We mould building-brick components and sell teaching kits made from them to schools and clubs.
Our customers want a robot that pupils build themselves and then fight against each other.

1. The product is a brick-built wheeled battle robot, driven and steered by radio from a phone or tablet. We plan 20,000 a year at a middle price. Cost matters, so pieces that repeat or that we can sell loose are welcome.
2. It fights on smooth, dry table tops. It must get under an opponent that clears the table by 4 mm. It must then drive straight, and also turn, with the opponent's whole 110 g resting on its front.
3. Speed on the level, with no opponent: at least 0.8 m/s.
4. Ready to fight, it is at most 150 mm long, 130 mm wide and 50 mm high, and weighs at most 120 g.
5. It runs at 3.7 V for 0.7 hours of mixed play on a charge. Schools charge with the micro-USB (B) leads that they have. Pupils never handle the battery.
6. Pupils build it and strip it by hand, without tools. It must fit the common bricks: 8.0 mm pitch, studs 4.88 mm across and 1.7 mm high, bricks 9.6 mm and plates 3.2 mm high, cross holes 4.9 mm at 5.8 mm above a brick's underside, cross axles 4.8 mm with 1.8 mm arms.
7. We will also sell the motor unit alone, for cranes and lifts. It must give 30 mN m continuously to a cross axle. Pupils must be able to see the gears at work.
8. The control unit needs an output for a third motor. It must also feed clip leads, and our existing powered blocks, which stand beside it on the grid and touch it at two corners, held by magnets. Motor leads have two-pin plugs at 2.54 mm pitch.
9. A switch on the robot stops it. A jammed motor must not overheat. Toy safety to EN 71-1 and EN 62115, from age 8.

The designer's answer:

**What the fight asks of the robot**

The hard case is need 2: an opponent of 110 g (1.08 N) on the nose. I expect a robot of about 105 g (1.03 N), with some 70 % of that on its driven tyres. Estimated friction on a table is 1.0 for a soft tyre, 0.33 for hard plastic and 0.2 for PTFE, which soles the nose. All three are still to be measured.

- Grip: 0.7 × 1.03 × 1.0 = 0.72 N, or 0.36 N a tyre.
- Nose drag alone: 0.31 × 0.2 = 0.06 N.
- Nose drag under an opponent: (0.31 + 1.08) × 0.2 = 0.28 N. On bare ABS it would be 0.46 N.

**Nose, motors and gearing: the three choices**

| Choice | Taken | Alternative | Why it loses |
|---|---|---|---|
| What carries the nose | Two prong tips that slide on the table | Front wheels | The prong's lip is one plate, 3.2 mm. With 1 mm of running clearance it stands at 4.2 mm and misses a 4 mm gap |
| How the motors lie | Lengthwise, side by side, each turning its drive through a mitre pair | Across, end to end | 64 mm between the rails in place of 32 makes the robot 148 mm wide |
| | | Across, one behind the other | The outputs lie 16 mm apart, so the two sides need different gear trains |
| Reduction | 64:1 in the motor unit, then 3:1 up in open gears | 16:1 and no step up | The unit gives 0.75 × 16 × 0.81 = 9.7 mN m, against 30 |
| | | 64:1 and no step up | 159 rpm on a 43.2 mm tyre is 0.36 m/s |

The open step-up costs efficiency, but it is also the lesson: pupils see it and can change it.

**Stance and frame**

The wheels stand 102 mm apart, and the tips touch the table 102 mm ahead of their axle. The chassis leans 7.0° nose down, so only the prong tips and the tyres touch the table.

Each side is a ten-stud holed rail with a seven-hole beam pinned outside it. An axle through both bears on points about 14 mm apart. A rail alone would give 6 mm, with the wheel's middle 28 mm outboard. Both sides use the same rail, beam, axles and gears. Plates tie the rails, cube and motor units together. Each prong rises 12.8 mm over 32 mm, and a curved wedge carries the ramp on after a step of 2.1 mm. Under each prong's front edge lies a PTFE sole, 6.5 mm long and 1 mm thick, let in flush so that the lip stays at 3.2 mm. Glue holds badly on PTFE, so the sole has a stud, 1.2 mm high, that presses into the prong's front socket. Spikes and balls are trim.

**Wheel torque, from motor to table**

A 12 mm brushed motor gives 3.27 mN m/A. At its rated 0.27 A, less 0.04 A of free current, that is 0.75 mN m.

- Motor unit: 0.75 × 64 × 0.9³ = 35 mN m.
- Wheel: 35 × 0.47 / 3 = 5.5 mN m, taking 47 % for dry gears and axles in plain holes.
- Push: 5.5 / 21.6 = 0.25 N a tyre, 0.51 N for both. The loaded nose needs 0.28 N.
- At the bridge's limit of 0.2 V / 0.43 Ω = 0.47 A, both tyres could push 0.94 N. They slip first.

The reducer has three planetary stages of 4:1 in one ring gear, 12.3 mm across. The slow stage has four planets, 2.2 mm wide. At the current limit (65 mN m) each of its pins carries 65 / (4 × 3.36) = 4.8 N at 1.15 mm from its root. That is just over 20 MPa on a 1.4 mm pin, so this carrier is glass-filled PBT.

Outside, 24 teeth of module 1 drive 8 at 16 mm centres, which is two studs. Any two holes that lie two studs apart therefore space them correctly.

**Pieces, materials and processes**

At 20,000 robots a year, with clutch faces that must hold about 0.02 mm, the plastic pieces are injection moulded.

| Pieces | Material | Process and what it asks |
|---|---|---|
| Rails, beams, prongs, wedges, plates, tiles, rims, bushes, trim | ABS | Moulded; 0.5° draft above the straight gripping faces; side cores for the cross holes of rails and prongs |
| Pins, axles, spur and mitre gears | Acetal | Moulded; pins and axles lie in the parting |
| Wheel pinions | PA6 | Moulded; nylon against acetal, as the pair runs dry |
| Tyres | TPE | Moulded and stripped off the core |
| Motor case and base | Clear PC | Moulded, then welded |
| Ring gear | Clear nylon (PA12) | Moulded; polished outside, so that the planets show |
| Motor pinion, first two carriers | Acetal | Moulded |
| Planets, end cap | PA6 | Moulded; planet gates sunk below the running faces |
| Output carrier | PBT-GF30 | Moulded |
| Cube shell / cube base | ABS / PC | Moulded, then bonded |
| Cell tray, switch cap / light pipe | PA6 / PC | Moulded |
| Cell pad | Foam | Die cut from tape |
| Prong soles | PTFE | Milled from sheet, as PTFE can't be injection moulded |
| Boards | FR4 | Etched and soldered |
| Terminal posts | Brass C260 | Cold headed, nickel plated |
| Corner contacts | Phosphor bronze | Stamped, nickel plated |

Bought: motors, pouch cell with its connector, slide switch, micro-USB socket, pin headers, lead plugs and magnets.

**Control cube and leads**

The cube takes 4 × 4 studs and is two bricks high. It holds a 200 mAh pouch on a tray above the control board. Three current-limited bridges serve three outputs; two posts and two corner contacts follow the first. The switch is rated at 0.3 A and two motors can draw 0.93 A, so it only works the gate of a 4 A transistor. A collar in the base grips the charging socket and keeps knocks off its solder. The magnets are glued inside the closed cube.

Each lead leaves the top of the cube, passes under a six-stud tile and loops over the rail into the motor unit's outer socket. The tile spans from the cube to the motors' tie plate. That leaves 3.2 mm above the motor units for 1.7 mm wires.

**Factory work and pupils' work**

The factory loads planets on their carriers in the open and lowers the three stages into the ring gear, the slow one first. Gearmotor and board are wired on the open base before the case comes down. In the cube, the cell is taped and plugged in before the shell goes on. The soles are pressed into the prongs.

Pupils tie the two motor units together, add mitre gears, and push on the finished sides. Plates, cube, prongs, wedges and wheels follow, then leads and tiles. Everything they join is meant to come apart by hand. The motor units and the cube stay shut, so a worn motor or cell means a new unit.

**Check against the brief**

1. Radio, steering by wheel speed: provided. Cost: not costed.
2. Getting under 4 mm: the 3.2 mm lip enters the gap, but the ramp, 29° steep on the table, must then lift the opponent. With half the opponent's weight on the ramp, and hard plastic at a friction of 0.33 (18°), a slow push takes 0.54 × tan(29° + 18°) = 0.58 N. The nose's drag adds (0.31 + 0.54) × 0.2 = 0.17 N. Together that is 0.75 N, just over the tyres' 0.72 N of grip: not met by estimate. The prongs must become one stud (8 mm) longer, which makes the ramp about 24° steep and the push about 0.66 N. The robot is then 139 mm long, and the tips' 29 N mm in the turn below becomes 31 N mm. This too is to be tested. Driving straight under 110 g: 0.51 N at rated torque against 0.28 N. This rests on estimated friction, so it is to be tested. Turning on the spot under 110 g: possible by calculation, with a thin margin, and to be tested. The tips lie 102 mm ahead and 20 mm to the side, so 104 mm from the turning centre. On bare ABS they would need 0.46 × 104 = 48 N mm, and the tyres grip for 2 × 0.36 × 51 = 37 N mm. To turn, the prongs would have to be at least 24 mm shorter, which leaves 8 mm of their ramp or less. I keep the ramp, so each tip has its PTFE sole. At a friction of 0.2 the tips need 1.39 × 0.2 × 104 = 29 N mm. Holding the nose sideways takes 0.28 N of the tyres' 0.72 N of grip, which leaves √(0.72² − 0.28²) = 0.66 N, or 0.66 × 51 = 34 N mm. Above a friction of about 0.23 the tyres would slip. Rated torque gives only 0.51 × 51 = 26 N mm, so this turn draws about 0.30 A a motor, over its rated 0.27 A but within the bridge's 0.47 A. The soles' wear is to be tested too, and so is the grip of their studs, as PTFE creeps.
3. Speed: 1.08 m/s free and about 1.0 m/s with the nose's own drag. Met by calculation.
4. 131 × 116 × 43.2 mm: met. Mass about 105 g: met by estimate.
5. One 3.7 V cell: met. Its 200 mAh at an estimated mean of 0.25 A is 0.8 h: to be tested. Pushing without a break at 0.54 A lasts only 22 minutes. Micro-USB charging, with the robot turned over to reach the socket, and a battery out of pupils' reach: met.
6. Studs, bricks, plates and cross holes: met by size. Our axles measure 4.78 mm with 1.84 mm arms. Their fit in common pieces, the pull that frees pins and studs, and cross fits that should slide at 10 to 25 N, are to be tested with pupils.
7. 35 mN m at 90 % a stage: to be tested. Gears visible: provided, and to be tested. The ring gear is also the reducer's housing, and in acetal it would hide the planets behind the motor unit's clear case. It is therefore clear nylon, with a wall of (12.3 − 10.7) / 2 = 0.8 mm behind its teeth. Its wear against the nylon planets and against the glass-filled output that turns in its nose, and how well the planets show through its teeth and the grease, are to be tested. In the robot, rails and boards leave the planets in view only from below; the outside gears stay in plain sight.
8. Third output, clip posts and corner contacts: provided, but posts and contacts share the left motor's 0.47 A. In the robot the tiles cover the posts, and the rails and motor units shut in the contacts. Clip leads therefore need the tiles off, and powered blocks need the cube taken out. Leads with two-pin plugs at 2.54 mm pitch: met. The magnets' hold is to be tested. Pressed flush with the cube, a contact comes close to its elastic limit by estimate: to be tested.
9. Off switch: met, as its middle position cuts the bridges' supply. The bridges limit a jammed motor to 0.47 A, and the controller's software must cut it after 2 s, with a resettable fuse behind that. This and both standards are to be tested.

design.py (build123d, millimetres) builds the pieces and their assembly, and ends with product, the parts list, where each made piece names the folder of its shop programs. Its other words: bodies: what moves as one, the first standing still; joins: how the copies of a body hold; joints: a tree, each at 0 in the pose drawn; stops: copies that meet at the end of a range; couples: gears, screws, belts and cables; rolls: how it runs on the floor; cables: drawn only; order: each copy with the way it comes from, and how far; show: about six seconds of the product at work; along: threaded on before the wire is fixed; yearly: how many are made in a year; spec: the ratings, loads, sizes and flows of such a product; drives: what moves each axis; tools: tool points with their payload. Part 1 of 2:

FILE: design.py
"""Brick-built wedge battle robot: two geared rear wheels, two fixed prongs, one radio control cube.

Chassis frame: x to the robot's left, y backward from the wedges' front edge, z up from the rails' underside.
"""
from functools import cache
from math import acos, asin, atan, atan2, copysign, cos, degrees, hypot, pi, radians, sin, sqrt, tan

from build123d import *


# ---- Brick system: studs, sockets, cross holes, axles and pins mate with the common 8 mm bricks.
# Their gripping faces, and the reducer's teeth and fits, need precision moulds that hold 0.02.
PITCH = 8.0
PLAY = 0.1                                  # off each side of a piece
PLATE, BRICK = 3.2, 9.6
WALL, ROOF = 1.5, 1.2
DRAFT = 0.5                                 # degrees, on walls along the pull
STUD_D, STUD_H, STUD_BORE, STUD_EDGE = 4.88, 1.7, 3.0, 0.2
SOCKET_H = 2.0                              # the straight part that grips a stud
TUBE_D, TUBE_BORE, PEG_D, PEG_WEB = 6.5, 4.7, 3.2, 1.0  # underside
CLEAR_STUD_BORE, CLEAR_TUBE_BORE = 2.7, 4.3     # polycarbonate needs thicker walls
HOLE_D, HOLE_Z, HOLE_BOSS = 4.9, 5.8, 6.9
GRIP, LEAD_IN = 2.0, 0.3                    # the land in a cross hole, and the chamfer at its mouth
CBORE_D, CBORE_H = 6.2, 0.8
AXLE_D, AXLE_ARM = 4.78, 1.84               # runs in a round hole
CROSS_D, CROSS_ARM = 4.76, 1.86             # the cross hole grips only the tips of its arms, and slides at 10 to 25 N
AXLE_NOSE = 0.5
PIN_D, PIN_BORE, PIN_SLOT, PIN_SLOT_L = 4.8, 3.1, 1.2, 6.2
PIN_ROOT_BORE = 2.95
PIN_LIP_D, PIN_LIP_H, COLLAR_D, COLLAR_H = 5.4, 0.9, 6.0, 0.75
PIN_RAMP, PIN_LIP_ARC = 30, 40              # degrees: the lip's back ramp, and its reach to each side of a crown
DIMPLE_DEPTH = 0.2                          # gate dimples in beam and prong


def span(studs):
    """Outside length of a piece of so many studs."""
    return studs * PITCH - 2 * PLAY


WIDTH = span(1)
CHANNEL = WIDTH - 2 * WALL

# ---- Frame
RAIL_STUDS, BEAM_HOLES, LONG_STUDS = 10, 7, 6
RAIL_X, BEAM_X, TILE_X = 2.5 * PITCH, 3.5 * PITCH, 1.5 * PITCH
RAIL_Y, BEAM_Y, TILE_Y = 7 * PITCH, 8 * PITCH, 7 * PITCH
BEAM_H, BEAM_WEB, BEAM_RIB, BEAM_POCKET = 7.6, 1.4, 1.0, 1.7    # pockets kept clear of the counterbores
BEAM_DIMPLE_D, BEAM_DIMPLE_Y = 1.0, 1.8
TILE_GROOVE = 0.3
PRONG_TOP, PRONG_TIP_Y, PRONG_HEEL_Y = 4 * PLATE, -4 * PITCH + PLAY, 2 * PITCH - PLAY
PRONG_HOLES = (-PITCH, 0, PITCH)
PRONG_DIMPLE_D, PRONG_DIMPLE_Y, PRONG_DIMPLE_Z = 1.5, -1.5, 10.2
SOLE_L, SOLE_T, SOLE_STUD_H = 6.5, 1.0, 1.2     # slides on the table, under the prong's front edge; its low stud clears the slope
WEDGE_LIP, WEDGE_CURVE, WEDGE_NOSE_R, NOTCH_D, NOTCH_H = 2.0, 4 * PITCH, 0.6, 5.2, 1.8
WEDGE_BAY_Y = 15.5                          # where the hollow under the skirt begins
WEDGE_NOTCHES = (1.5 * PITCH, 2.5 * PITCH, 3.5 * PITCH)
SPIKE_D, SPIKE_HEIGHTS, SPIKE_TIP, SPIKE_EDGE = 6.2, (5.8, 7.2), 1.1, 0.7
BALL_D, BALL_FLAT, BALL_HOLE = 10.0, 3.9, 7.2
FRAME_PIN_YS = (5 * PITCH, 10 * PITCH)      # the rear pair
MOTOR_PIN_YS = (7 * PITCH, 8 * PITCH)

# ---- Outside gearing and wheels
WHEEL_Y, SHAFT_Y = 9 * PITCH, 11 * PITCH
PRESSURE_ANGLE = 20
MODULE, SPUR_TEETH, PINION_TEETH, MITRE_TEETH = 1.0, 24, 8, 12
BACKLASH = 0.2                              # of a pair, in modules
SPUR_TIP_D, SPUR_ROOT_D, SPUR_RIM_D, SPUR_FACE, SPUR_WEB = 25.4, 21.6, 18.6, 3.8, 1.4
PINION_TIP_D, PINION_ROOT_D, PINION_FACE, PINION_RIB = 10.0, 6.1, 4.8, 2.0
HUB_D = 7.2
END_PLAY = 0.05                             # at each thrust face of the mitre gears and the reducer
MITRE_D, MITRE_NEAR, MITRE_WEB = 12.6, 4.0, 1.2     # the teeth begin 4 from the cone's apex
MITRE_BACK = PITCH + PLAY - END_PLAY        # mounting distance: the rail and the reducer's nose lie 8.1 from the apex
MITRE_ADDENDUM, MITRE_DEDENDUM = 1.0, 1.2
GEAR_X, SHAFT_X = 4.5 * PITCH, 11.0         # middle of the spur pair; inner end of the countershaft
BUSH_L, BUSH_WAIST, BUSH_FLANGE = 3.9, 6.4, 1.0
WHEEL_X, WHEEL_W = 51.0, 14.0
TYRE_D, TYRE_CROWN, TYRE_SHOULDER, TYRE_WALL, TYRE_STRETCH = 43.2, 0.8, 0.6, 2.8, 0.3
GROOVES, GROOVE_W, GROOVE_DEPTH, TREAD_RIB, TREAD_TURN = 24, 2.6, 1.5, 2.2, 6
RIM_D, RIM_SEAT_D, RIM_MOUTH_D, RIM_BORE, RIM_FLANGE, RIM_WEB = 30.2, 27.4, 26.2, 24.2, 1.3, 1.4
RIM_DISH, RIM_DISH_D, RIM_GUTTER = 1.5, 17.0, 2.5   # height and inner edge of the dish; depth of the gutter round the nave
NAVE_D, NAVE_TOP, NAVE_RECESS_D, NAVE_RECESS = 11.8, 4.3, 7.0, 1.5
BOLTS, BOLT_PCD, BOLT_D, SPOKES, SPOKE_W, SPOKE_DEPTH = 10, 9.4, 1.1, 6, 1.0, 4.5   # the ribs behind the dish

# ---- Motor module, 2 x 4 studs and two bricks high; its own y runs toward the output
MODULE_H, MODULE_X, MODULE_Y, MODULE_Z = 2 * BRICK, PITCH, 8 * PITCH, -PLATE
CASE_W, CASE_L, CASE_WALL, CASE_END, CASE_ROOF = span(2), span(4), 1.2, 1.05, 1.05  # walls
BASE_H, DECK, LIP_W, LIP_H, LIP_PLAY = 2.85, 1.05, 1.1, 1.2, 0.05   # deck and lip
DIRECTOR_H, DIRECTOR_W, DIRECTOR_ANGLE = 0.3, 0.5, 75   # energy director, which melts into the weld between base and case
AXIS_Z = HOLE_Z - MODULE_Z
CAN_D, CAN_FLATS, CAN_L, CAN_BOSS_D, CAN_BOSS_H = 12.0, 10.0, 15.0, 4.0, 0.7    # N20 motor can
CAN_TAIL_D, CAN_TAIL_H, TAG, TERMINAL_X = 5.0, 1.2, (0.3, 1.4, 1.5), 3.6        # its rear bearing and solder tags
CAN_HOLES, CAN_HOLE_D = [(0, -4.5), (0, 4.5)], 1.3    # the N20's two M1.6 holes, at their core size
CAN_FACE_Y, CAN_ALLOWANCE, SHAFT_D, SHAFT_FLAT = 2.0, 0.25, 1.0, 0.15           # a can may be 0.2 too long
CRADLE_YS, CRADLE_T, SADDLE_H, NIB_D, NIB_X = (-11.8, -4.0), 1.4, 6.4, 0.7, 6.05
# Reducer: three stages of 4:1, greased, measured along the axis from the can's face
# At the bridge's current limit the slow stage's teeth bear 16 MPa and its pins 22; at rated load 9 and 12.
FINE, SUN_TEETH, PLANET_TEETH = 0.28, 12, 12
PLANETS, PLANET_WIDTHS = (3, 3, 4), (1.1, 1.1, 2.2)     # the slow stage is twice as wide, and shares its load among four
STAGES = len(PLANETS)
RING_TEETH = SUN_TEETH + 2 * PLANET_TEETH
STAGE_RATIO = 1 + RING_TEETH / SUN_TEETH
ORBIT = FINE * (SUN_TEETH + PLANET_TEETH) / 2
CARRIER_T, CARRIER_D, PLANET_PIN, PLANET_BORE = 0.8, 8.9, 1.4, 1.48
FINE_EDGE = 0.2                             # lead-in of teeth, pins and bores, and the radius at a pin's root
GATE_SINK, GATE_SINK_W, GATE_R, GATE_FLAT = FINE_EDGE, 0.8, 1.2, 0.4    # gate stubs lie below the running faces of gears and discs
CAP_T, CAP_SEAT_D, CAP_KEY_W, CAP_KEY_R, CAP_PEG_D, CAP_PEG_L = 0.8, 10.8, 2.0, 5.9, 1.15, 1.0
STAGE_ZS = [CAP_T + END_PLAY + sum(width + CARRIER_T + 2 * END_PLAY for width in PLANET_WIDTHS[:k]) for k in range(STAGES + 1)]
STACK, NOSE_END = STAGE_ZS[-1], CASE_L / 2 - CAN_FACE_Y
RING_D, FLANGE_T, FLANGE_TAB_W, NOSE_D = 2 * (AXIS_Z - BASE_H), 1.0, 4.0, 9.0
OUTPUT_D, OUTPUT_BORE, OUTPUT_SOCKET, OUTPUT_END = 7.0, 7.08, 6.0, NOSE_END + END_PLAY
OUTPUT_TURN, OUTPUT_PIN_TURN = 180 / MITRE_TEETH, 180 / PLANETS[-1]
PRESS, LIGHT_PRESS, PINION_PRESS, GLUE_PLAY = 0.06, 0.03, 0.01, 0.04    # on a diameter
MOTOR_BOARD_W, MOTOR_BOARD_YS, MOTOR_BOARD_T, MOTOR_BOARD_R = 12.6, (-14.5, 11.2), 0.4, 1.0     # thin, so that a plug clears the can
MOTOR_BOARD_Z = MODULE_H - CASE_ROOF - MOTOR_BOARD_T
MOTOR_BOARD_NOTCHES = [(side * MOTOR_BOARD_W / 2, CRADLE_YS[0], 0.65) for side in (-1, 1)]      # x, y, radius
BOARD_PEG_D, BOARD_PEG_YS = 1.6, (-3.0, 8.4)
MOTOR_PADS = [(side * 3.9, -13.1) for side in (-1, 1)]
SIDE_SOCKET_Y = 4.0

# ---- Leads: two-pin crimp housings on 0.64 square pins at 2.54 pitch
LEAD_PITCH, LEAD_PIN, WIRE_D = 2.54, 0.64, 1.7
PLUG_W, PLUG_T, PLUG_L, PLUG_PLAY = 5.0, 2.5, 12.0, 0.15
HEADER_H, ANGLE_HEADER_L, ANGLE_HEADER_H, ANGLE_HEADER_PIN = 2.5, 2.0, 2.1, 5.4     # the plug's contacts need 5 of pin
SOCKET_DEPTH = (CASE_W - ANGLE_HEADER_L) / 2        # how far a plug enters the motor module

# ---- Control cube, 4 x 4 studs and two bricks high; its own y runs toward the sockets
CUBE_Y, CUBE_W, CUBE_H = 4 * PITCH, span(4), 2 * BRICK
CUBE_FRONT_R, CUBE_REAR_R, CUBE_EDGE = 2.5, 3.9, 0.3
LEDGE_Z, BAY_R, BAY_WALL, POST_BOSS_D = 10.4, 2.0, 1.0, 6.8     # corner bays for the posts
BOARD_W, BOARD_Z, BOARD_T, BOARD_R = 28.2, 7.6, 1.0, 2.1
BOARD_TOP = BOARD_Z + BOARD_T
CLAMP_Z = BOARD_TOP + PLAY                  # the shell's ribs and bosses leave room for a thick board
WINDOW_W, WINDOW_H, WINDOW_Z, RECESS, RECESS_DEPTH = 7.0, 4.2, 10.6, 1.8, 0.7
OUTPUT_XS, OUTPUT_Y = (2 * LEAD_PITCH, 0, -2 * LEAD_PITCH), 11.5    # A, B, C
POST_XY, POST_D, POST_HEAD_D, POST_HEAD_H, POST_TOP = 1.5 * PITCH, 4.4, 4.8, 3.0, 19.0
POST_TAIL_D, POST_TAIL_L, POST_GROOVE_D = 2.3, 1.8, 4.4
CONTACT_R, CONTACT_T, CONTACT_H, CONTACT_LEG, CONTACT_PROUD = 4.2, 0.2, 2.6, 2.9, 0.2
CONTACT_SPAN, CONTACT_KNEE_R, CONTACT_KNEE = 6.7, 0.4, 45       # from leg to leg; radius and angle of the bend into each
CONTACT_XY = CUBE_W / 2 + CONTACT_PROUD - CONTACT_R - CONTACT_T     # two cubes on the stud grid press each other's contacts back by 0.1
CONTACT_TAB, CONTACT_TAIL, CONTACT_Z, CONTACT_WINDOW, CONTACT_WINDOW_H = 0.8, 0.5, BASE_H + 0.1, 9.2, 2.9
MAGNET_D, MAGNET_H, MAGNET_XY, CUP_D, CUP_H = 4.0, 2.5, 12.3, 6.0, 2.0
LAMP_Y, PIPE_D, PIPE_COLLAR_D, PIPE_COLLAR_H, PIPE_Z = 7.6, 1.6, 2.2, 0.8, BOARD_TOP + 1.2
CELL, CELL_Y, PAD, PAD_R = (25.0, 20.0, 5.0), -3.45, (20.0, 15.0, 0.5), 2.0     # 502025 pouch at its largest
PILLAR_D, FRONT_PILLAR, SIDE_PILLAR = 2.4, (11.2, -11.2), (11.6, 4.8)
PILLARS = [(side * x, y) for side in (-1, 1) for x, y in (FRONT_PILLAR, SIDE_PILLAR, (LEAD_PITCH, OUTPUT_Y))]
CLAMP_RIB, BASE_RIB = 1.2, 1.2
SWITCH, SWITCH_Y, KNOB, KNOB_L, KNOB_TRAVEL = (9.0, 3.6, 3.1), -10.8, 1.5, 1.6, 1.5
SLIDER, SLIDER_Y = (3.0, 2.5, 2.6), -15.4   # the cap that a finger moves, and its face
USB, USB_Y, USB_PLUG, USB_WINDOW = (7.5, 2.5, 5.0), -PITCH, (6.9, 1.85), (13.6, 8.7)    # micro-B
USB_R, USB_COLLAR_WALL, USB_COLLAR_TOP = 0.6, 1.2, 6.4
SOUND_HOLE_D, SOUND_HOLES = 2.5, [(0, 0), (-4.0, -3.2)]     # under the sounder
TRAY_T, TRAY_Z, TRAY_FRONT, TRAY_LEG_D, TRAY_PEG_D = 0.8, BOARD_TOP + SWITCH[2], -14.25, 1.8, 1.2
TRAY_LIP, TRAY_PEGS = (14.0, 0.7, 2.5), [(side * SIDE_PILLAR[0], SIDE_PILLAR[1]) for side in (-1, 1)]
CELL_Z = TRAY_Z + TRAY_T
CELL_SOCKET, CELL_PLUG, CELL_SOCKET_X, CELL_LEAD_Y, CELL_LEAD_PITCH = (4.3, 5.4, 1.4), (3.4, 4.2, 1.1), 8.9, -0.4, 1.2  # JST ACH
CELL_NOTCH = (BOARD_W / 2 + 0.5, CELL_LEAD_Y, 2.4)      # x, y, radius: the cell's leads pass the board's edge

# ---- Drive: the motor's data, and the bridge's current limit of 0.2 V across its shunt
MOTOR_RPM, MOTOR_NM_PER_A, FREE_A, RATED_A = 10200, 0.00327, 0.04, 0.27
SHUNT_OHMS = 0.43
LIMIT_A = 0.2 / SHUNT_OHMS
STAGE_EFFICIENCY, OUTSIDE_EFFICIENCY = 0.9, 0.47    # outside: dry mitre and spur pairs, and cross axles in plain holes

# ---- Stance: the floor touches both tyres and both prong tips
REACH = (WHEEL_Y - PRONG_TIP_Y, HOLE_Z + PLATE)
LEAN = degrees(asin(TYRE_D / 2 / hypot(*REACH)) - atan2(REACH[1], REACH[0]))
CHASSIS = Pos(0, 0, TYRE_D / 2) * Rot(LEAN, 0, 0) * Pos(0, -WHEEL_Y, -HOLE_Z)
SIDES = {"right": -1, "left": 1}

UP = (Align.CENTER, Align.CENTER, Align.MIN)
DOWN = (Align.CENTER, Align.CENTER, Align.MAX)
SLOPE = tan(radians(DRAFT))


# ---------------------------------------------------------------- shared features

def polar(r, angle):
    return r * cos(angle), r * sin(angle)


def involute(angle):
    return tan(angle) - angle


def section(points, plane=Plane.XZ):
    """A closed outline, by default (radius, height) for revolving about z."""
    with BuildSketch(plane) as outline:
        with BuildLine():
            Polyline(*points, close=True)
        make_face()
    return outline.sketch


def cross(d=CROSS_D, arm=CROSS_ARM, z=0, turn=0):
    """Section of a cross axle or its hole."""
    with BuildSketch(Plane.XY.offset(z)) as outline:
        Rectangle(d + 1, arm, rotation=turn)
        Rectangle(arm, d + 1, rotation=turn)
        Circle(d / 2, mode=Mode.INTERSECT)
    return outline.sketch


def toothed(count, flank, root_r, z, turn):
    """A ring of teeth. flank: (radius, half angle) at the foot, middle and tip of the curved flank."""
    (foot_r, foot_a), (tip_r, tip_a), step = flank[0], flank[-1], 2 * pi / count
    with BuildLine() as tooth:
        for hand in (-1, 1):
            ThreePointArc(*[polar(r, hand * a) for r, a in flank])
            if foot_r > root_r:
                Line(polar(root_r, hand * foot_a), polar(foot_r, hand * foot_a))
        ThreePointArc(*[polar(tip_r, a) for a in (-tip_a, 0, tip_a)])
        ThreePointArc(*[polar(root_r, a) for a in (foot_a, step / 2, step - foot_a)])
    with BuildSketch(Plane.XY.offset(z)) as outline:
        make_face([edge.rotate(Axis.Z, turn + k * 360 / count) for k in range(count) for edge in tooth.edges()])
    return outline.sketch


def spur_outline(module, count, tip_d, root_d, z=0, turn=0, backlash=BACKLASH):
    """Involute teeth, the first on +x. A negative backlash gives the room inside a ring gear."""
    angle = radians(PRESSURE_ANGLE)
    base_r = module * count / 2 * cos(angle)
    foot_r = max(base_r, root_d / 2)
    half = (pi - backlash) / (2 * count) + involute(angle)
    radii = (foot_r, 0.6 * foot_r + 0.2 * tip_d, tip_d / 2)
    return toothed(count, [(r, half - involute(acos(base_r / r))) for r in radii], root_d / 2, z, turn)


def fine_gear(width, turn=0, ends=2):
    """A sun or planet of the reducer, standing on z = 0; its teeth have a lead-in at the top end, or at both."""
    r, edge = FINE * (SUN_TEETH + 1.8) / 2, FINE_EDGE
    foot = [(r - edge, 0), (r + edge / 2, 1.5 * edge)] if ends == 2 else [(r + edge / 2, 0)]
    with BuildPart() as part:
        extrude(spur_outline(FINE, SUN_TEETH, 2 * r, FINE * (SUN_TEETH - 2.3), turn=turn), amount=width)
        revolve(section([(0, 0), *foot, (r + edge / 2, width - 1.5 * edge), (r - edge, width), (0, width)]), Axis.Z, mode=Mode.INTERSECT)
    return part.part


def mitre_outline(distance):
    """The mitre gear's teeth, cut square to its axis at this distance from the cone's apex."""
    cone, length = pi / 4, MODULE * MITRE_TEETH / sqrt(2)
    base = asin(sin(cone) * cos(radians(PRESSURE_ANGLE)))
    tip, root = cone + atan(MITRE_ADDENDUM / length), cone - atan(MITRE_DEDENDUM / length)

    def unwound(angle):
        roll = acos(min(cos(angle) / cos(base), 1))
        return roll / sin(base) - atan(tan(roll) / sin(base))

    half = (pi - BACKLASH) / (2 * MITRE_TEETH) + unwound(cone)
    flank = [(distance * tan(a), half - unwound(a)) for a in (base, cone, tip)]
    return toothed(MITRE_TEETH, flank, distance * tan(root), distance, 0)


@cache
def stud(bore=0):
    with BuildPart() as part:
        Cylinder(STUD_D / 2, STUD_H, align=UP)
        fillet(part.edges().sort_by(Axis.Z)[-1], STUD_EDGE)
        if bore:
            Cylinder(bore / 2, STUD_H, align=UP, mode=Mode.SUBTRACT)
    return part.part


def sockets(across, along, bore=TUBE_BORE):
    """The room under a plate: its wall and its pegs or tubes grip the studs."""
    with BuildSketch() as room:
        Rectangle(span(across) - 2 * WALL, span(along) - 2 * WALL)
        with GridLocations(PITCH, PITCH, max(across - 1, 1), along - 1):
            Circle((PEG_D if across == 1 else TUBE_D) / 2, mode=Mode.SUBTRACT)
            if across > 1:
                Circle(bore / 2)
    return room.sketch


@cache
def pin_hole():
    """The counterbored hole across a brick or beam, along z about its middle.

    Its draft is less than an axle can tilt, so that one through rail and beam bears at their outer ends, 14 apart.
    """
    seat, out = WIDTH / 2 - CBORE_H, WIDTH / 2 + 1
    half = [(HOLE_D / 2 + seat * SLOPE, seat), (CBORE_D / 2, seat), (CBORE_D / 2 + (out - seat) * SLOPE, out), (0, out)]
    with BuildPart() as part:
        revolve(section([(r, -z) for r, z in reversed(half)] + [(HOLE_D / 2, 0)] + half), Axis.Z)
    return part.part


def cross_hole(land, *mouths, turn=0):
    """A cross hole along z. It grips on a short land about z = land, and is drafted from there to a lead-in at each mouth."""
    levels = [(land - GRIP / 2, 0), (land + GRIP / 2, 0)]
    for mouth in mouths:
        more = 2 * SLOPE * (abs(mouth - land) - GRIP / 2 - LEAD_IN)
        levels += [(mouth - copysign(LEAD_IN, mouth - land), more), (mouth, more + 2 * LEAD_IN)]
    sections = [cross(CROSS_D + more, CROSS_ARM + more, z, turn) for z, more in sorted(levels)]
    with BuildPart() as part:
        loft(sections, ruled=True)
    return part.part


def dimple(diameter):
    """A shallow gate dimple in a face that lies on z = 0 and looks up."""
    r = diameter / 2
    with BuildPart() as part:
        revolve(section([(0, -DIMPLE_DEPTH), (r - DIMPLE_DEPTH, -DIMPLE_DEPTH), (r, 0), (r, 1), (0, 1)]), Axis.Z)
    return part.part


def hole_web(top):
    """The wall round a pin hole, carried up to the roof so that the core draws."""
    r, rise = HOLE_BOSS / 2, top - HOLE_Z
    with BuildPart() as part:
        with BuildSketch(Plane.YZ):
            with BuildLine():
                ThreePointArc((-r, HOLE_Z), (0, HOLE_Z - r), (r, HOLE_Z))
                Polyline((r, HOLE_Z), (r + rise * SLOPE, top), (-r - rise * SLOPE, top), (-r, HOLE_Z))
            make_face()
        extrude(amount=WIDTH / 2, both=True)
    return part.part


def channel(y0, y1, z0, z1):
    """The room in a one-stud brick: straight where it grips, drafted above."""
    with BuildPart() as part:
        with Locations((0, (y0 + y1) / 2, z0)):
            Box(CHANNEL, y1 - y0, SOCKET_H, align=UP)
        extrude(part.faces().sort_by(Axis.Z)[-1], amount=z1 - z0 - SOCKET_H, taper=DRAFT)
    return part.part


def peg(height):
    """The peg between two studs of a one-stud brick, webbed to both walls above the studs."""
    r, rise = PEG_D / 2, height - SOCKET_H
    with BuildPart() as part:
        revolve(section([(0, 0), (r, 0), (r, SOCKET_H), (r + 2 * rise * SLOPE, height), (0, height)]), Axis.Z)
        with BuildSketch(Plane.XY.offset(SOCKET_H + 0.2)):
            Rectangle(WIDTH, PEG_WEB)
        extrude(amount=rise - 0.4, taper=-2 * DRAFT)
    return part.part


# ---------------------------------------------------------------- bricks

def plate(across, along):
    with BuildPart() as part:
        with BuildSketch():
            Rectangle(span(across), span(along))
        extrude(amount=PLATE, taper=DRAFT)
        extrude(sockets(across, along), amount=SOCKET_H, mode=Mode.SUBTRACT)
        with Locations((0, 0, PLATE)), GridLocations(PITCH, PITCH, across, along):
            add(stud())
    return part.part


def make_strip_plate():
    return plate(1, 4)


def make_cross_plate():
    return plate(2, 6)


def make_floor_plate():
    # Ties the motor modules to the cross plate
    return plate(4, 4)


def make_tile():
    with BuildPart() as part:
        with BuildSketch(Plane.XY.offset(TILE_GROOVE)):
            Rectangle(WIDTH, span(LONG_STUDS))
        extrude(amount=PLATE - TILE_GROOVE, taper=DRAFT)
        Box(WIDTH - 2 * TILE_GROOVE, span(LONG_STUDS) - 2 * TILE_GROOVE, TILE_GROOVE, align=UP)
        extrude(sockets(1, LONG_STUDS), amount=SOCKET_H, mode=Mode.SUBTRACT)
    return part.part


def make_rail():
    inside = span(RAIL_STUDS) / 2 - WALL
    with BuildPart() as room:
        add(channel(-inside, inside, 0, BRICK - ROOF))
        with GridLocations(PITCH, PITCH, 1, RAIL_STUDS - 1):
            add(hole_web(BRICK), mode=Mode.SUBTRACT)
            add(peg(HOLE_Z), mode=Mode.SUBTRACT)
    with BuildPart() as part:
        with BuildSketch():
            Rectangle(WIDTH, span(RAIL_STUDS))
        extrude(amount=BRICK, taper=DRAFT)
        add(room.part, mode=Mode.SUBTRACT)
        with Locations((0, 0, HOLE_Z)), GridLocations(PITCH, PITCH, 1, RAIL_STUDS - 1):
            add(pin_hole(), rotation=(0, 90, 0), mode=Mode.SUBTRACT)
        with Locations((0, 0, BRICK)), GridLocations(PITCH, PITCH, 1, RAIL_STUDS):
            add(stud(STUD_BORE))
    return part.part


def make_beam():
    """Holes along z, length along y, the top face toward +x."""
    with BuildPart() as part:
        with BuildSketch():
            SlotCenterToCenter((BEAM_HOLES - 1) * PITCH, BEAM_H, rotation=90)
        extrude(amount=WIDTH / 2, taper=DRAFT)
        with BuildSketch(Plane.XY.offset(WIDTH / 2)) as pocket:         # cored out between the holes
            edge = BEAM_H / 2 - BEAM_RIB
            Polygon((edge, -BEAM_POCKET / 2), (edge, BEAM_POCKET / 2), (BEAM_RIB, 0.1), (BEAM_RIB, -0.1), align=None)
        core = extrude(pocket.sketch, amount=(BEAM_WEB - WIDTH) / 2, taper=DRAFT, mode=Mode.PRIVATE)
        with GridLocations(PITCH, PITCH, 1, BEAM_HOLES - 1):
            for turn in (0, 180):
                add(core, rotation=(0, 0, turn), mode=Mode.SUBTRACT)
        mirror(about=Plane.XY)
        with GridLocations(PITCH, PITCH, 1, BEAM_HOLES):
            add(pin_hole(), mode=Mode.SUBTRACT)
        with Locations(Plane.YZ.offset(BEAM_H / 2)), Locations((BEAM_DIMPLE_Y, 0)):
            add(dimple(BEAM_DIMPLE_D), mode=Mode.SUBTRACT)
    return part.part


def prong_dimple():
    face = Plane((-WIDTH / 2 + (PRONG_DIMPLE_Z + PLATE) * SLOPE, PRONG_DIMPLE_Y, PRONG_DIMPLE_Z), z_dir=(-1, 0, 0))
    return face * dimple(PRONG_DIMPLE_D)


def make_prong():
    """A holed slope; z = 0 is the step under its heel, y = 0 the top of the slope."""
    tip, heel, top = PRONG_TIP_Y, PRONG_HEEL_Y, PRONG_TOP
    under = ROOF / cos(atan2(top, -tip))
    with BuildPart() as room:
        add(channel(tip + WALL, -PLAY - WALL, -PLATE, top))
        add(channel(PLAY + WALL, heel - WALL, 0, top))
        ceiling = [(tip, -PLATE), (heel, -PLATE), (heel, top - ROOF), (0, top - ROOF), (0, top - under), (tip, -under)]
        extrude(section(ceiling, Plane.YZ), amount=WIDTH, both=True, mode=Mode.INTERSECT)
        with Locations([(0, y) for y in PRONG_HOLES]):
            add(hole_web(top), mode=Mode.SUBTRACT)
        with Locations([(0, -k * PITCH, -PLATE) for k in (1, 2, 3)] + [(0, PITCH, 0)]):
            add(peg(top), mode=Mode.SUBTRACT)
    with BuildPart() as part:
        with BuildSketch(Plane.XY.offset(-PLATE)):
            with Locations((0, (tip + heel) / 2)):
                Rectangle(WIDTH, heel - tip)
        extrude(amount=top + PLATE, taper=DRAFT)
        side = [(tip, -PLATE), (-PLAY - PLATE * SLOPE, -PLATE), (-PLAY, 0), (heel, 0), (heel, top), (0, top), (tip, 0)]
        extrude(section(side, Plane.YZ), amount=WIDTH, both=True, mode=Mode.INTERSECT)
        with Locations((0, tip, -PLATE)):                               # bed for the sole
            Box(2 * WIDTH, 2 * (SOLE_L + PLAY), SOLE_T, align=UP, mode=Mode.SUBTRACT)
        add(room.part, mode=Mode.SUBTRACT)
        with Locations([(0, y, HOLE_Z) for y in PRONG_HOLES]):
            add(pin_hole(), rotation=(0, 90, 0), mode=Mode.SUBTRACT)
        add(prong_dimple(), mode=Mode.SUBTRACT)
        with Locations([(0, k * PITCH, top) for k in (0.5, 1.5)]):
            add(stud(STUD_BORE))
    return part.part


def make_sole():
    """Its stud presses into the prong's front socket; its front edge carries the nose."""
    with BuildPart() as part:
        with Locations((0, (WIDTH - SOLE_L) / 2, SOLE_T)):
            Cylinder(STUD_D / 2, SOLE_STUD_H, align=UP)
        fillet(part.edges().sort_by(Axis.Z)[-1], STUD_EDGE)
        Box(WIDTH, SOLE_L, SOLE_T, align=UP)
    return part.part


def wedge_top(y):
    """Height of the wedge's crown: an arc from the front lip, level from the fifth stud on."""
    drop, run = BRICK - WEDGE_LIP - PLAY, max(WEDGE_CURVE - y, 0)
    radius = (WEDGE_CURVE ** 2 + drop ** 2) / (2 * drop)
    return BRICK - radius + sqrt(radius ** 2 - run ** 2)


def wedge_edge(y):
    """Plan of the wedge's outer lip."""
    return WIDTH / 2 + PITCH * min(y / WEDGE_CURVE, 1)


def across(y):
    return Plane.XZ.offset(-y)


def stud_notches(side):
    """Room in the wedge's lip for the studs of the next row."""
    with BuildPart() as part:
        with Locations([(side * (WIDTH / 2 + ROOF + PITCH / 2), y) for y in WEDGE_NOTCHES]):
            Box(PITCH, NOTCH_D, NOTCH_H, align=UP)
    return part.part


@cache
def make_left_wedge():
    """The stud row lies on x = 0, the skirt toward +x, the nose at y = 0."""
    rear, inner = LONG_STUDS * PITCH - PLAY, -WIDTH / 2

    def skin(y):
        top, edge = wedge_top(y), wedge_edge(y)
        lean = top * SLOPE
        return section([(inner, 0), (edge, 0), (edge, WEDGE_LIP), (WIDTH / 2 - lean, top), (inner + lean, top)], across(y))

    def bay(y):
        rib, edge = WIDTH / 2 - 0.2, wedge_edge(y) - WALL
        return section([(rib, 0), (edge, 0), (edge, WEDGE_LIP - 0.2), (rib + 0.1, wedge_top(y) - 1.9)], across(y))

    def drafted(y0, y1):
        lean = 1.5 * (BRICK + 1) * SLOPE
        return section([(y0, 0), (y1, 0), (y1 - lean, BRICK + 1), (y0 + lean, BRICK + 1)], Plane.YZ)

    with BuildPart() as room:
        with BuildSketch(Plane.YZ):
            with BuildLine():
                arc = ThreePointArc(*[(y, wedge_top(y) - ROOF) for y in (2.5, WEDGE_CURVE / 2, WEDGE_CURVE)])
                Polyline(arc @ 1, (rear, BRICK - ROOF), (rear, 0), (0, 0), (0, (arc @ 0).Y), arc @ 0)
            make_face()
        extrude(amount=WIDTH / 2, both=True)
        add(channel(PLAY + WALL, rear - WALL, 0, BRICK), mode=Mode.INTERSECT)
        with Locations([(0, k * PITCH) for k in range(1, LONG_STUDS)]):
            add(peg(BRICK), mode=Mode.SUBTRACT)
    with BuildPart() as hollow:
        loft([bay(y) for y in (WEDGE_BAY_Y - 1, (WEDGE_BAY_Y + WEDGE_CURVE) / 2, WEDGE_CURVE)])
        extrude(bay(WEDGE_CURVE), amount=rear - WEDGE_CURVE, dir=(0, 1, 0))
        extrude(drafted(WEDGE_BAY_Y, rear - WALL), amount=2 * PITCH, both=True, mode=Mode.INTERSECT)
    with BuildPart() as part:
        loft([skin(PLAY + k * (WEDGE_CURVE - PLAY) / 4) for k in range(5)])
        extrude(skin(WEDGE_CURVE), amount=rear - WEDGE_CURVE, dir=(0, 1, 0))
        extrude(drafted(-1, rear), amount=2 * PITCH, both=True, mode=Mode.INTERSECT)
        fillet(part.edges().group_by(Axis.Y)[0].sort_by(Axis.Z)[-1], WEDGE_NOSE_R)
        add([room.part, hollow.part], mode=Mode.SUBTRACT)
        add(stud_notches(1), mode=Mode.SUBTRACT)
        with Locations([(0, k * PITCH, BRICK) for k in (4.5, 5.5)]):
            add(stud())
    return part.part


def make_right_wedge():
    with BuildPart() as part:
        add(mirror(make_left_wedge(), about=Plane.YZ, mode=Mode.PRIVATE))
    return part.part


def spike(height):
    """An ogive with a blunt tip."""
    r, tip = SPIKE_D / 2, SPIKE_TIP
    with BuildPart() as part:
        with BuildSketch(Plane.XZ) as outline:
            with BuildLine():
                SagittaArc((r, 0), (tip, height), -0.06 * height)
                Polyline((tip, height), (0, height), (0, 0), (r, 0))
            make_face()
            fillet(outline.vertices().group_by(Axis.Y)[-1].sort_by(Axis.X)[-1], tip)
        revolve(axis=Axis.Z)
    return part.part


def make_spike_plate():
    with BuildPart() as part:
        with BuildSketch():
            Rectangle(WIDTH, span(2))
        extrude(amount=PLATE, taper=DRAFT)
        chamfer(part.edges().group_by(Axis.Z)[-1], SPIKE_EDGE)
        for y, height in zip((-PITCH / 2, PITCH / 2), SPIKE_HEIGHTS):
            with Locations((0, y, PLATE)):
                add(spike(height))
            with Locations((0, y, SOCKET_H)):   # cored from below
                Cone(1.9, 0.6, height - 1.2, align=UP, mode=Mode.SUBTRACT)
        extrude(sockets(1, 2), amount=SOCKET_H, mode=Mode.SUBTRACT)
    return part.part


def make_ball():
    with BuildPart() as part:
        Sphere(BALL_D / 2)
        split(bisect_by=Plane.XY.offset(-BALL_FLAT))
        add(cross_hole(BALL_HOLE - BALL_FLAT - GRIP / 2, -BALL_FLAT), mode=Mode.SUBTRACT)
    return part.part


# ---------------------------------------------------------------- pins and axles

@cache
def pin_shank():
    """One brick's width of slotted pin: its collar on z = 0, its lip in the far counterbore.

    The lip has a ramp on each side and stands only on the crowns, where a pull closes the two halves.
    """
    r, lip, end, barb = PIN_D / 2, WIDTH - PIN_LIP_H, WIDTH, (PIN_LIP_D - PIN_D) / 2
    with BuildPart() as crown:
        revolve(section([(r - barb, lip), (r, lip), (r + barb, lip + barb / tan(radians(PIN_RAMP))), (r, end), (r - barb, end)]), Axis.Z, 2 * PIN_LIP_ARC)
    with BuildPart() as part:
        revolve(section([(PIN_ROOT_BORE / 2, 0), (COLLAR_D / 2, 0), (COLLAR_D / 2, COLLAR_H), (r, COLLAR_H), (r, end), (PIN_BORE / 2, end)]), Axis.Z)
        with PolarLocations(0, 2, start_angle=90 - PIN_LIP_ARC):
            add(crown.part)
        with BuildSketch(Plane.YZ):
            with Locations((0, end)):
                SlotOverall(2 * PIN_SLOT_L, PIN_SLOT, rotation=90)
        extrude(amount=COLLAR_D, both=True, mode=Mode.SUBTRACT)
    return part.part


def make_half_pin():
    with BuildPart() as part:
        add(pin_shank())
        add(stud(STUD_BORE), rotation=(180, 0, 0))
    return part.part


def make_frame_pin():
    with BuildPart() as part:
        add(pin_shank())
        with Locations((0, 0, -PLAY)):
            Cylinder(COLLAR_D / 2, 2 * PLAY)
            Cylinder(PIN_ROOT_BORE / 2, 2 * PLAY, mode=Mode.SUBTRACT)
        mirror(about=Plane.XY.offset(-PLAY))
    return part.part


def axle(z0, z1, noses=(True, True)):
    r, (a, b) = AXLE_D / 2, [AXLE_NOSE * nose for nose in noses]
    outline = [(0, z0), (r - a, z0), (r, z0 + a), (r, z1 - b), (r - b, z1), (0, z1)]
    with BuildPart() as part:
        revolve(section(list(dict.fromkeys(outline))), Axis.Z)
        extrude(cross(AXLE_D + 1, AXLE_ARM, z0), amount=z1 - z0, mode=Mode.INTERSECT)
    return part.part


def make_axle_pin():
    with BuildPart() as part:
        add(pin_shank())
        Cylinder(COLLAR_D / 2, COLLAR_H, align=UP)
        add(axle(-BALL_HOLE + PLAY, 0, (True, False)))
    return part.part


def make_stub_axle():
    return axle(0, span(2))


def make_countershaft():
    return axle(0, span(4))


def make_wheel_axle():
    with BuildPart() as part:
        add(axle(0, span(5), (False, True)))
        Cylinder(COLLAR_D / 2, COLLAR_H, align=UP)      # stop in the rail's counterbore
    return part.part


def make_bush():
    r, waist, end = HUB_D / 2, BUSH_WAIST / 2, BUSH_L / 2
    half = [(waist, end - BUSH_FLANGE - 0.4), (r, end - BUSH_FLANGE), (r, end), (0, end)]
    with BuildPart() as part:
        revolve(section([(x, -z) for x, z in reversed(half)] + half), Axis.Z)
        add(cross_hole(0, -end, end), mode=Mode.SUBTRACT)
    return part.part


# ---------------------------------------------------------------- gears and wheels

def make_mitre_gear():
    """The pitch cone's apex is the origin; the back face runs on the rail or the reducer's nose."""
    with BuildPart() as part:
        loft([mitre_outline(MITRE_NEAR), mitre_outline(MITRE_BACK - MITRE_WEB)], ruled=True)
        Cylinder(MITRE_D / 2, MITRE_BACK, align=UP, mode=Mode.INTERSECT)
        with Locations((0, 0, MITRE_BACK)):
            Cylinder(MITRE_D / 2, MITRE_WEB, align=DOWN)
        add(cross_hole((MITRE_NEAR + MITRE_BACK) / 2, MITRE_NEAR, MITRE_BACK), mode=Mode.SUBTRACT)
    return part.part


def make_spur_gear():
    with BuildPart() as part:
        extrude(spur_outline(MODULE, SPUR_TEETH, SPUR_TIP_D, SPUR_ROOT_D, turn=180 / SPUR_TEETH), amount=SPUR_FACE / 2)
        with Locations((0, 0, SPUR_WEB / 2)):
            Cylinder(SPUR_RIM_D / 2, SPUR_FACE, align=UP, mode=Mode.SUBTRACT)
        with BuildSketch():
            Circle(HUB_D / 2)
            with GridLocations(PITCH, PITCH, 2, 2):
                Circle(HOLE_BOSS / 2)
        extrude(amount=WIDTH / 2, taper=DRAFT)
        mirror(about=Plane.XY)
        with GridLocations(PITCH, PITCH, 2, 2):
            Cylinder(HOLE_D / 2, WIDTH, mode=Mode.SUBTRACT)
        add(cross_hole(0, -WIDTH / 2, WIDTH / 2), mode=Mode.SUBTRACT)
    return part.part


def make_wheel_pinion():
    """Four teeth run the hub's whole length, over the arms of the cross hole."""
    teeth = spur_outline(MODULE, PINION_TEETH, PINION_TIP_D, PINION_ROOT_D)
    with BuildPart() as part:
        extrude(teeth, amount=PINION_FACE / 2)
        with BuildSketch():
            add(teeth)
            add(cross(PINION_TIP_D + 1, PINION_RIB), mode=Mode.INTERSECT)
            Circle(PINION_ROOT_D / 2 - PLAY)
        extrude(amount=WIDTH / 2)
        mirror(about=Plane.XY)
        add(cross_hole(0, -WIDTH / 2, WIDTH / 2), mode=Mode.SUBTRACT)
    return part.part


def make_rim():
    """The dished face looks toward +z."""
    w, r, seat, bore, mouth = WHEEL_W / 2, RIM_D / 2, RIM_SEAT_D / 2, RIM_BORE / 2, RIM_MOUTH_D / 2
    dish, nave, hub, floor = RIM_DISH_D / 2, NAVE_D / 2, HUB_D / 2, RIM_DISH - RIM_GUTTER
    face = [(0, NAVE_TOP - NAVE_RECESS), (NAVE_RECESS_D / 2, NAVE_TOP - NAVE_RECESS), (NAVE_RECESS_D / 2, NAVE_TOP), (nave, NAVE_TOP),
            (nave + 0.1, floor), (dish - 0.3, floor), (dish, RIM_DISH - 0.5), (bore - 0.1, RIM_DISH), (bore, w - 1.2), (mouth, w), (r, w)]
    bed = [(r, w - RIM_FLANGE), (seat, w - RIM_FLANGE - 0.1), (seat, RIM_FLANGE + 0.1 - w), (r, RIM_FLANGE - w), (r, -w), (0, -w)]
    with BuildPart() as back:       # the hollow behind the dish, less its ribs
        revolve(section([(mouth, -w), (bore, 1.2 - w), (bore - 0.1, RIM_DISH - RIM_WEB), (dish + 1.3, RIM_DISH - RIM_WEB - 0.4),
                         (dish + 1.0, floor - RIM_WEB), (nave - 1.1, floor - RIM_WEB), (nave - 1.2, RIM_DISH), (hub + 0.15, RIM_DISH), (hub, -w)]), Axis.Z)
        with BuildSketch(Plane.XY.offset(-SPOKE_DEPTH)) as rib:
            Rectangle(RIM_D, SPOKE_W)
        spoke = extrude(rib.sketch, amount=w, taper=-2 * DRAFT, mode=Mode.PRIVATE)
        with PolarLocations(0, SPOKES // 2, angular_range=180):
            add(spoke, mode=Mode.SUBTRACT)
    with BuildPart() as part:
        revolve(section(face + bed), Axis.Z)
        add(back.part, mode=Mode.SUBTRACT)
        with Locations((0, 0, NAVE_TOP)), PolarLocations(BOLT_PCD / 2, BOLTS):
            Cylinder(BOLT_D / 2, 1.0, align=DOWN, mode=Mode.SUBTRACT)
        add(cross_hole(0, -w, NAVE_TOP - NAVE_RECESS), mode=Mode.SUBTRACT)
    return part.part


def make_tyre():
    """Its beads are stretched 2 % onto the rim's seat, and its lips grip the flanges."""
    w, r, edge = WHEEL_W / 2, TYRE_D / 2, TYRE_D / 2 - TYRE_CROWN
    flange, seat, bead = (RIM_D - PRESS) / 2, RIM_SEAT_D / 2 - TYRE_STRETCH, w - RIM_FLANGE - 0.15
    with BuildPart() as part:
        with BuildSketch(Plane.XZ) as carcass:
            with BuildLine():
                ThreePointArc((edge, -w), (r, 0), (edge, w))
                half = [(edge, w), (flange + 0.15, w), (flange, bead + 0.7), (flange, bead), (seat, bead), (seat, w - TYRE_WALL - 0.8),
                        (flange, w - TYRE_WALL - 0.8), (r - TYRE_WALL - 1.5, w - TYRE_WALL), (r - TYRE_WALL, w - TYRE_WALL - 1.5)]
                Polyline(*half, *[(x, -z) for x, z in reversed(half)])
            make_face()
            fillet(carcass.vertices().group_by(Axis.X)[-1], TYRE_SHOULDER)
        revolve(axis=Axis.Z)
        with BuildSketch(Plane.XZ):
            with BuildLine():
                Polyline((r + 1, TREAD_RIB / 2), (r - GROOVE_DEPTH, TREAD_RIB / 2), (edge - GROOVE_DEPTH, w + 0.1), (r + 1, w + 0.1), close=True)
            make_face()
        groove = extrude(amount=GROOVE_W / 2, both=True, mode=Mode.PRIVATE)
        with PolarLocations(0, GROOVES):
            add(groove, mode=Mode.SUBTRACT)
        with PolarLocations(0, GROOVES, start_angle=180 / GROOVES):
            add(groove, rotation=(180, 0, 0), mode=Mode.SUBTRACT)
    return part.part


# ---------------------------------------------------------------- motor module

PLUG_Z = MOTOR_BOARD_Z - PLUG_T / 2
# Where each plug seats, with z along its way out: left side, right side, back
MODULE_WALLS = ["+X", "-X", "-Y"]
MODULE_SOCKETS = [
    *[Plane((side * (CASE_W / 2 - SOCKET_DEPTH), SIDE_SOCKET_Y, PLUG_Z), x_dir=(0, side, 0), z_dir=(side, 0, 0)) for side in (1, -1)],
    Plane((0, SOCKET_DEPTH - CASE_L / 2, PLUG_Z), x_dir=(1, 0, 0), z_dir=(0, -1, 0))]
OUTPUT_SLOT = NOSE_D + 2 * LIP_PLAY


def can_outline(z=0):
    with BuildSketch(Plane.XY.offset(z)) as outline:
        Circle(CAN_D / 2)
        Rectangle(CAN_FLATS, CAN_D, mode=Mode.INTERSECT)
    return outline.sketch


def can_room():
    """The can's seat, its cheeks drafted open toward -y as far as the case's roof."""
    r, flat, top = CAN_D / 2, CAN_FLATS / 2 + 0.02, MODULE_H - AXIS_Z
    foot = sqrt(r ** 2 - flat ** 2)
    mouth = flat + 1.5 * (foot + top) * SLOPE
    with BuildSketch() as outline:
        with BuildLine():
            ThreePointArc((-flat, foot), (0, r), (flat, foot))
            Polyline((flat, foot), (mouth, -top), (-mouth, -top), (-flat, foot))
        make_face()
    return outline.sketch


def output_slot(z0, z1, less=0.0):
    """The opening in the case's front wall below the output's axis, drafted for the core."""
    half = [OUTPUT_SLOT / 2 - less + (AXIS_Z - z) * SLOPE for z in (z0, z1)]
    return section([(-half[0], z0), (half[0], z0), (half[1], z1), (-half[1], z1)], across(CASE_L / 2))


def output_opening():
    with BuildPart() as part:
        extrude(output_slot(BASE_H, AXIS_Z), amount=1.5 * CASE_WALL, both=True)
        with Locations((0, CASE_L / 2, AXIS_Z)):
            Cylinder(OUTPUT_SLOT / 2, 3 * CASE_WALL, rotation=(90, 0, 0))
    return part.part


def case_openings(wall):
    """The stud holes and the plug's window in one wall of the case."""
    socket = MODULE_SOCKETS[MODULE_WALLS.index(wall)]
    face, holes = (CASE_L / 2, 1) if wall == "-Y" else (CASE_W / 2, 3)
    with BuildPart() as part:
        with BuildSketch(Plane(socket.z_dir * face + Vector(0, 0, AXIS_Z), socket.x_dir, socket.z_dir)):
            with GridLocations(PITCH, PITCH, holes, 1):
                Circle((STUD_D - PRESS) / 2)
        with BuildSketch(socket.offset(SOCKET_DEPTH)):
            Rectangle(PLUG_W + 2 * PLUG_PLAY, PLUG_T + 2 * PLUG_PLAY)
        extrude(amount=1.5 * CASE_WALL, both=True)
    return part.part


def make_motor_case():
    ceiling = MODULE_H - CASE_ROOF
    with BuildPart() as part:
        with BuildSketch(Plane.XY.offset(BASE_H)):
            Rectangle(CASE_W, CASE_L)
        extrude(amount=MODULE_H - BASE_H, taper=DRAFT)
        with BuildSketch(Plane.XY.offset(BASE_H)):
            Rectangle(CASE_W - 2 * CASE_WALL, CASE_L - 2 * CASE_END)
        extrude(amount=ceiling - BASE_H, taper=DRAFT, mode=Mode.SUBTRACT)
        for y, held in zip(BOARD_PEG_YS, (CAN_D, RING_D)):              # pegs that grip the board and hold the gearmotor down
            with Locations((0, y, ceiling)):
                Cylinder((BOARD_PEG_D + PRESS) / 2, MOTOR_BOARD_T, align=DOWN)
                Cone(BOARD_PEG_D / 2 - LEAD_IN, (BOARD_PEG_D + PRESS) / 2, ceiling - AXIS_Z - held / 2, align=DOWN)
        with Locations((0, 0, MODULE_H)), GridLocations(PITCH, PITCH, 2, 4):
            add(stud(CLEAR_STUD_BORE))
        for wall in MODULE_WALLS:
            add(case_openings(wall), mode=Mode.SUBTRACT)
        add(output_opening(), mode=Mode.SUBTRACT)
    return part.part


def energy_director():
    """A ridge all round the base's ledge, under the middle of the case's wall."""
    with BuildPart() as part:
        for hand, mode in ((1, Mode.ADD), (-1, Mode.SUBTRACT)):
            with BuildSketch(Plane.XY.offset(BASE_H)):
                Rectangle(CASE_W - CASE_WALL + hand * DIRECTOR_W, CASE_L - CASE_END + hand * DIRECTOR_W)
            extrude(amount=DIRECTOR_H, taper=hand * DIRECTOR_ANGLE / 2, mode=mode)
    return part.part

def make_motor_base():
    """Carries gearmotor and board, so that they are wired in the open before the case comes down over them."""
    room_w, room_l = CASE_W - 2 * (CASE_WALL + LIP_PLAY), CASE_L - 2 * (CASE_END + LIP_PLAY)
    deck, face = Plane.XY.offset(BASE_H), Plane((0, CAN_FACE_Y, AXIS_Z), x_dir=(1, 0, 0), z_dir=(0, 1, 0))
    flange_y, groove, back = CAN_FACE_Y + STACK + FLANGE_T / 2, FLANGE_T + END_PLAY, CAN_FACE_Y - CAN_L - CAN_ALLOWANCE
    with BuildPart() as stands:
        with BuildSketch(deck):                                         # cradles whose cheeks hold the can's flats and carry the board
            with Locations([(0, y) for y in CRADLE_YS]):
                Rectangle(room_w - 0.2, CRADLE_T)
        extrude(amount=MOTOR_BOARD_Z - BASE_H, taper=DRAFT)
        extrude(face * can_room(), amount=-CAN_L, mode=Mode.SUBTRACT)
        with Locations([(side * NIB_X, CRADLE_YS[0], MOTOR_BOARD_Z) for side in (-1, 1)]):
            Cylinder(NIB_D / 2, MOTOR_BOARD_T - END_PLAY, align=UP)
        with BuildSketch(deck):                                         # saddles on both sides of the ring gear's flange take its thrust
            with Locations((0, flange_y)):
                Rectangle(room_w - 0.2, groove + 2 * CRADLE_T)
                Rectangle(room_w, groove, mode=Mode.SUBTRACT)
                Rectangle(OUTPUT_D, PITCH, mode=Mode.SUBTRACT)
        extrude(amount=SADDLE_H - BASE_H, taper=DRAFT)
        with Locations(face):
            Cylinder(RING_D / 2 + PLAY, STACK, align=UP, mode=Mode.SUBTRACT)
            Cylinder(NOSE_D / 2 + 2 * PLAY, NOSE_END, align=UP, mode=Mode.SUBTRACT)
        with Locations((0, back, BASE_H)):                              # the motor's back stop
            Box(CRADLE_T, back + room_l / 2 - PLAY, 2 * LIP_H, align=(Align.CENTER, Align.MAX, Align.MIN))
    with BuildPart() as part:
        Box(CASE_W, CASE_L, BASE_H, align=UP)
        extrude(sockets(2, 4, CLEAR_TUBE_BORE), amount=BASE_H - DECK, mode=Mode.SUBTRACT)
        with BuildSketch(deck):                                         # lip that locates the case for welding
            Rectangle(room_w, room_l)
            Rectangle(room_w - 2 * LIP_W, room_l - 2 * LIP_W, mode=Mode.SUBTRACT)
            with Locations((0, flange_y)):
                Rectangle(CASE_W, groove + 2 * PLAY, mode=Mode.SUBTRACT)
        extrude(amount=LIP_H)
        add(energy_director())
        add(stands.part)
        # tongue that closes the case's slot under the nose
        extrude(output_slot(BASE_H, AXIS_Z - OUTPUT_SLOT / 2 + 0.4, LIP_PLAY), amount=CASE_END + LIP_PLAY, dir=(0, -1, 0))
        with Locations((0, CASE_L / 2, AXIS_Z)):
            Cylinder(OUTPUT_SLOT / 2, 3 * CASE_WALL, rotation=(90, 0, 0), mode=Mode.SUBTRACT)
    return part.part


def make_motor_can():
    """Bought N20 motor; its front face on z = 0, the flats toward x."""
    with BuildPart() as part:
        extrude(can_outline(), amount=-CAN_L)
        Cylinder(CAN_BOSS_D / 2, CAN_BOSS_H, align=UP)
        with Locations((0, 0, -CAN_L)):
            Cylinder(CAN_TAIL_D / 2, CAN_TAIL_H, align=DOWN)
            with GridLocations(2 * TERMINAL_X, 1, 2, 1):
                Box(*TAG, align=DOWN)
            Cylinder(SHAFT_D / 2 + 0.02, CAN_L + 1, align=UP, mode=Mode.SUBTRACT)
        with Locations(CAN_HOLES):
            Cylinder(CAN_HOLE_D / 2, 1.5, align=DOWN, mode=Mode.SUBTRACT)
    return part.part


def shaft_end(less=0.0):
    """Section of the motor's shaft at its flat."""
    with BuildSketch() as outline:
        Circle((SHAFT_D - less) / 2)
        with Locations((SHAFT_D - SHAFT_FLAT, 0)):
            Rectangle(SHAFT_D, SHAFT_D, mode=Mode.SUBTRACT)
    return outline.sketch


def make_motor_rotor():
    with BuildPart() as part:
        extrude(shaft_end(), amount=STAGE_ZS[0] + PLANET_WIDTHS[0])
        with Locations((0, 0, STAGE_ZS[0])):
            Cylinder(SHAFT_D / 2, CAN_L + CAP_T, align=DOWN)
    return part.part


def make_ring_gear():
    """The reducer's housing, filled from the motor's end at z = 0; its nose is the output's bearing, in line with the teeth.

    The flange's square foot (+y) stands in the base and takes the torque; its tab carries the socket board.
    """
    r, nose, bore, seat, tips = RING_D / 2, NOSE_D / 2, OUTPUT_BORE / 2, CAP_SEAT_D / 2, FINE * (RING_TEETH - 1.2) / 2
    with BuildPart() as part:
        revolve(section([(0, 0), (r - STACK * SLOPE, 0), (r, STACK), (nose + (NOSE_END - STACK) * SLOPE, STACK),
                         (nose, NOSE_END - LEAD_IN), (nose - LEAD_IN, NOSE_END), (0, NOSE_END)]), Axis.Z)
        with BuildSketch(Plane.XY.offset(STACK)):
            Circle(r)
            Rectangle(RING_D, r, align=(Align.CENTER, Align.MIN))
            Rectangle(FLANGE_TAB_W, MOTOR_BOARD_Z - AXIS_Z, align=(Align.CENTER, Align.MAX))
        extrude(amount=FLANGE_T)
        extrude(spur_outline(FINE, RING_TEETH, FINE * (RING_TEETH + 2.3), 2 * tips, 0, 180 / RING_TEETH, -BACKLASH), amount=STACK, mode=Mode.SUBTRACT)
        revolve(section([(0, 0), (seat + FINE_EDGE, 0), (seat, FINE_EDGE), (seat, CAP_T), (tips + FINE_EDGE, CAP_T), (tips - FINE_EDGE, CAP_T + 2 * FINE_EDGE),
                         (bore + LEAD_IN, STACK), (bore, STACK + LEAD_IN), (bore, NOSE_END), (0, NOSE_END)]), Axis.Z, mode=Mode.SUBTRACT)
        Box(RING_D, CAP_KEY_W + END_PLAY, CAP_T, align=(Align.MIN, Align.CENTER, Align.MIN), mode=Mode.SUBTRACT)
    return part.part


def make_end_cap():
    """Pressed on the can's boss and into the ring gear, which it closes; two pegs and a key clock the one to the other."""
    bore, r = (CAN_BOSS_D - PRESS) / 2, (CAP_SEAT_D + LIGHT_PRESS) / 2
    with BuildPart() as part:
        with Locations(CAN_HOLES):
            Cylinder(CAP_PEG_D / 2, CAP_PEG_L, align=DOWN)
        chamfer(part.edges().group_by(Axis.Z)[0], FINE_EDGE)
        revolve(section([(bore + FINE_EDGE, 0), (r, 0), (r, CAP_T - FINE_EDGE), (r - FINE_EDGE, CAP_T), (bore, CAP_T), (bore, FINE_EDGE)]), Axis.Z)
        with Locations((CAP_KEY_R, 0)):
            Box(CAP_KEY_W, CAP_KEY_W, CAP_T, align=(Align.MAX, Align.CENTER, Align.MIN))
    return part.part


def gate_sink(width, turn=0):
    """One tooth of a small gear is short at its top end, and takes the gate."""
    with BuildPart() as part:
        with Locations(Location((0, 0, width), turn)):
            Box(ORBIT, GATE_SINK_W, GATE_SINK, align=(Align.MIN, Align.CENTER, Align.MAX))
    return part.part


def make_motor_pinion():
    width = PLANET_WIDTHS[0]
    with BuildPart() as part:
        add(fine_gear(width))
        extrude(shaft_end(PINION_PRESS), amount=width, mode=Mode.SUBTRACT)
        Cone(SHAFT_D / 2 + FINE_EDGE / 2, SHAFT_D / 2 - SHAFT_FLAT - PINION_PRESS, FINE_EDGE, align=UP, mode=Mode.SUBTRACT)
        add(gate_sink(width), mode=Mode.SUBTRACT)
    return part.part


PLANET_TURN = 180 / PLANET_TEETH


def planet(width):
    """It goes on its pin either way up."""
    r, edge = PLANET_BORE / 2, FINE_EDGE
    with BuildPart() as part:
        add(fine_gear(width, PLANET_TURN))
        revolve(section([(0, 0), (r + edge, 0), (r, edge), (r, width - edge), (r + edge, width), (0, width)]), Axis.Z, mode=Mode.SUBTRACT)
        add(gate_sink(width, PLANET_TURN), mode=Mode.SUBTRACT)
    return part.part


def make_planet():
    return planet(PLANET_WIDTHS[0])


def make_wide_planet():
    return planet(PLANET_WIDTHS[-1])


def carrier_face(stage):
    """The disc's face toward the output, from the tips of its pins."""
    return PLANET_WIDTHS[stage] + END_PLAY + CARRIER_T


def carrier(stage):
    """A disc with a pin for each planet, their tips on z = 0, and a flat toward -x for the gate."""
    pins, root = PLANETS[stage], carrier_face(stage) - CARRIER_T
    with BuildPart() as part:
        with BuildSketch(Plane.XY.offset(root)):
            Circle(CARRIER_D / 2)
            with Locations((GATE_FLAT - CARRIER_D, 0)):
                Rectangle(CARRIER_D, CARRIER_D, mode=Mode.SUBTRACT)
        extrude(amount=CARRIER_T)
        with PolarLocations(ORBIT, pins, start_angle=180 + 180 / pins):
            Cylinder(PLANET_PIN / 2, root, align=UP)
        fillet(part.edges().filter_by(GeomType.CIRCLE).filter_by(lambda edge: edge.radius < PLANET_PIN).group_by(Axis.Z)[-1], FINE_EDGE)
        chamfer(part.edges().group_by(Axis.Z)[0], FINE_EDGE)
    return part.part


def sun_carrier(stage):
    """The carrier of one stage with the sun of the next."""
    with BuildPart() as part:
        add(carrier(stage))
        with Locations((0, 0, carrier_face(stage))):
            add(fine_gear(PLANET_WIDTHS[stage + 1] + END_PLAY, ends=1))
    return part.part


def make_sun_carrier():
    return sun_carrier(0)


def make_long_sun_carrier():
    return sun_carrier(1)


def make_output_carrier():
    face, end = carrier_face(STAGES - 1), OUTPUT_END - STAGE_ZS[STAGES - 1]
    with BuildPart() as part:
        add(carrier(STAGES - 1))
        with Locations((0, 0, face)):
            Cylinder(OUTPUT_D / 2, end - face, align=UP)
        chamfer(part.edges().group_by(Axis.Z)[-1], FINE_EDGE)
        add(cross_hole(end - OUTPUT_SOCKET + GRIP / 2, end, turn=OUTPUT_TURN - OUTPUT_PIN_TURN), mode=Mode.SUBTRACT)    # brick-system cross socket
    return part.part
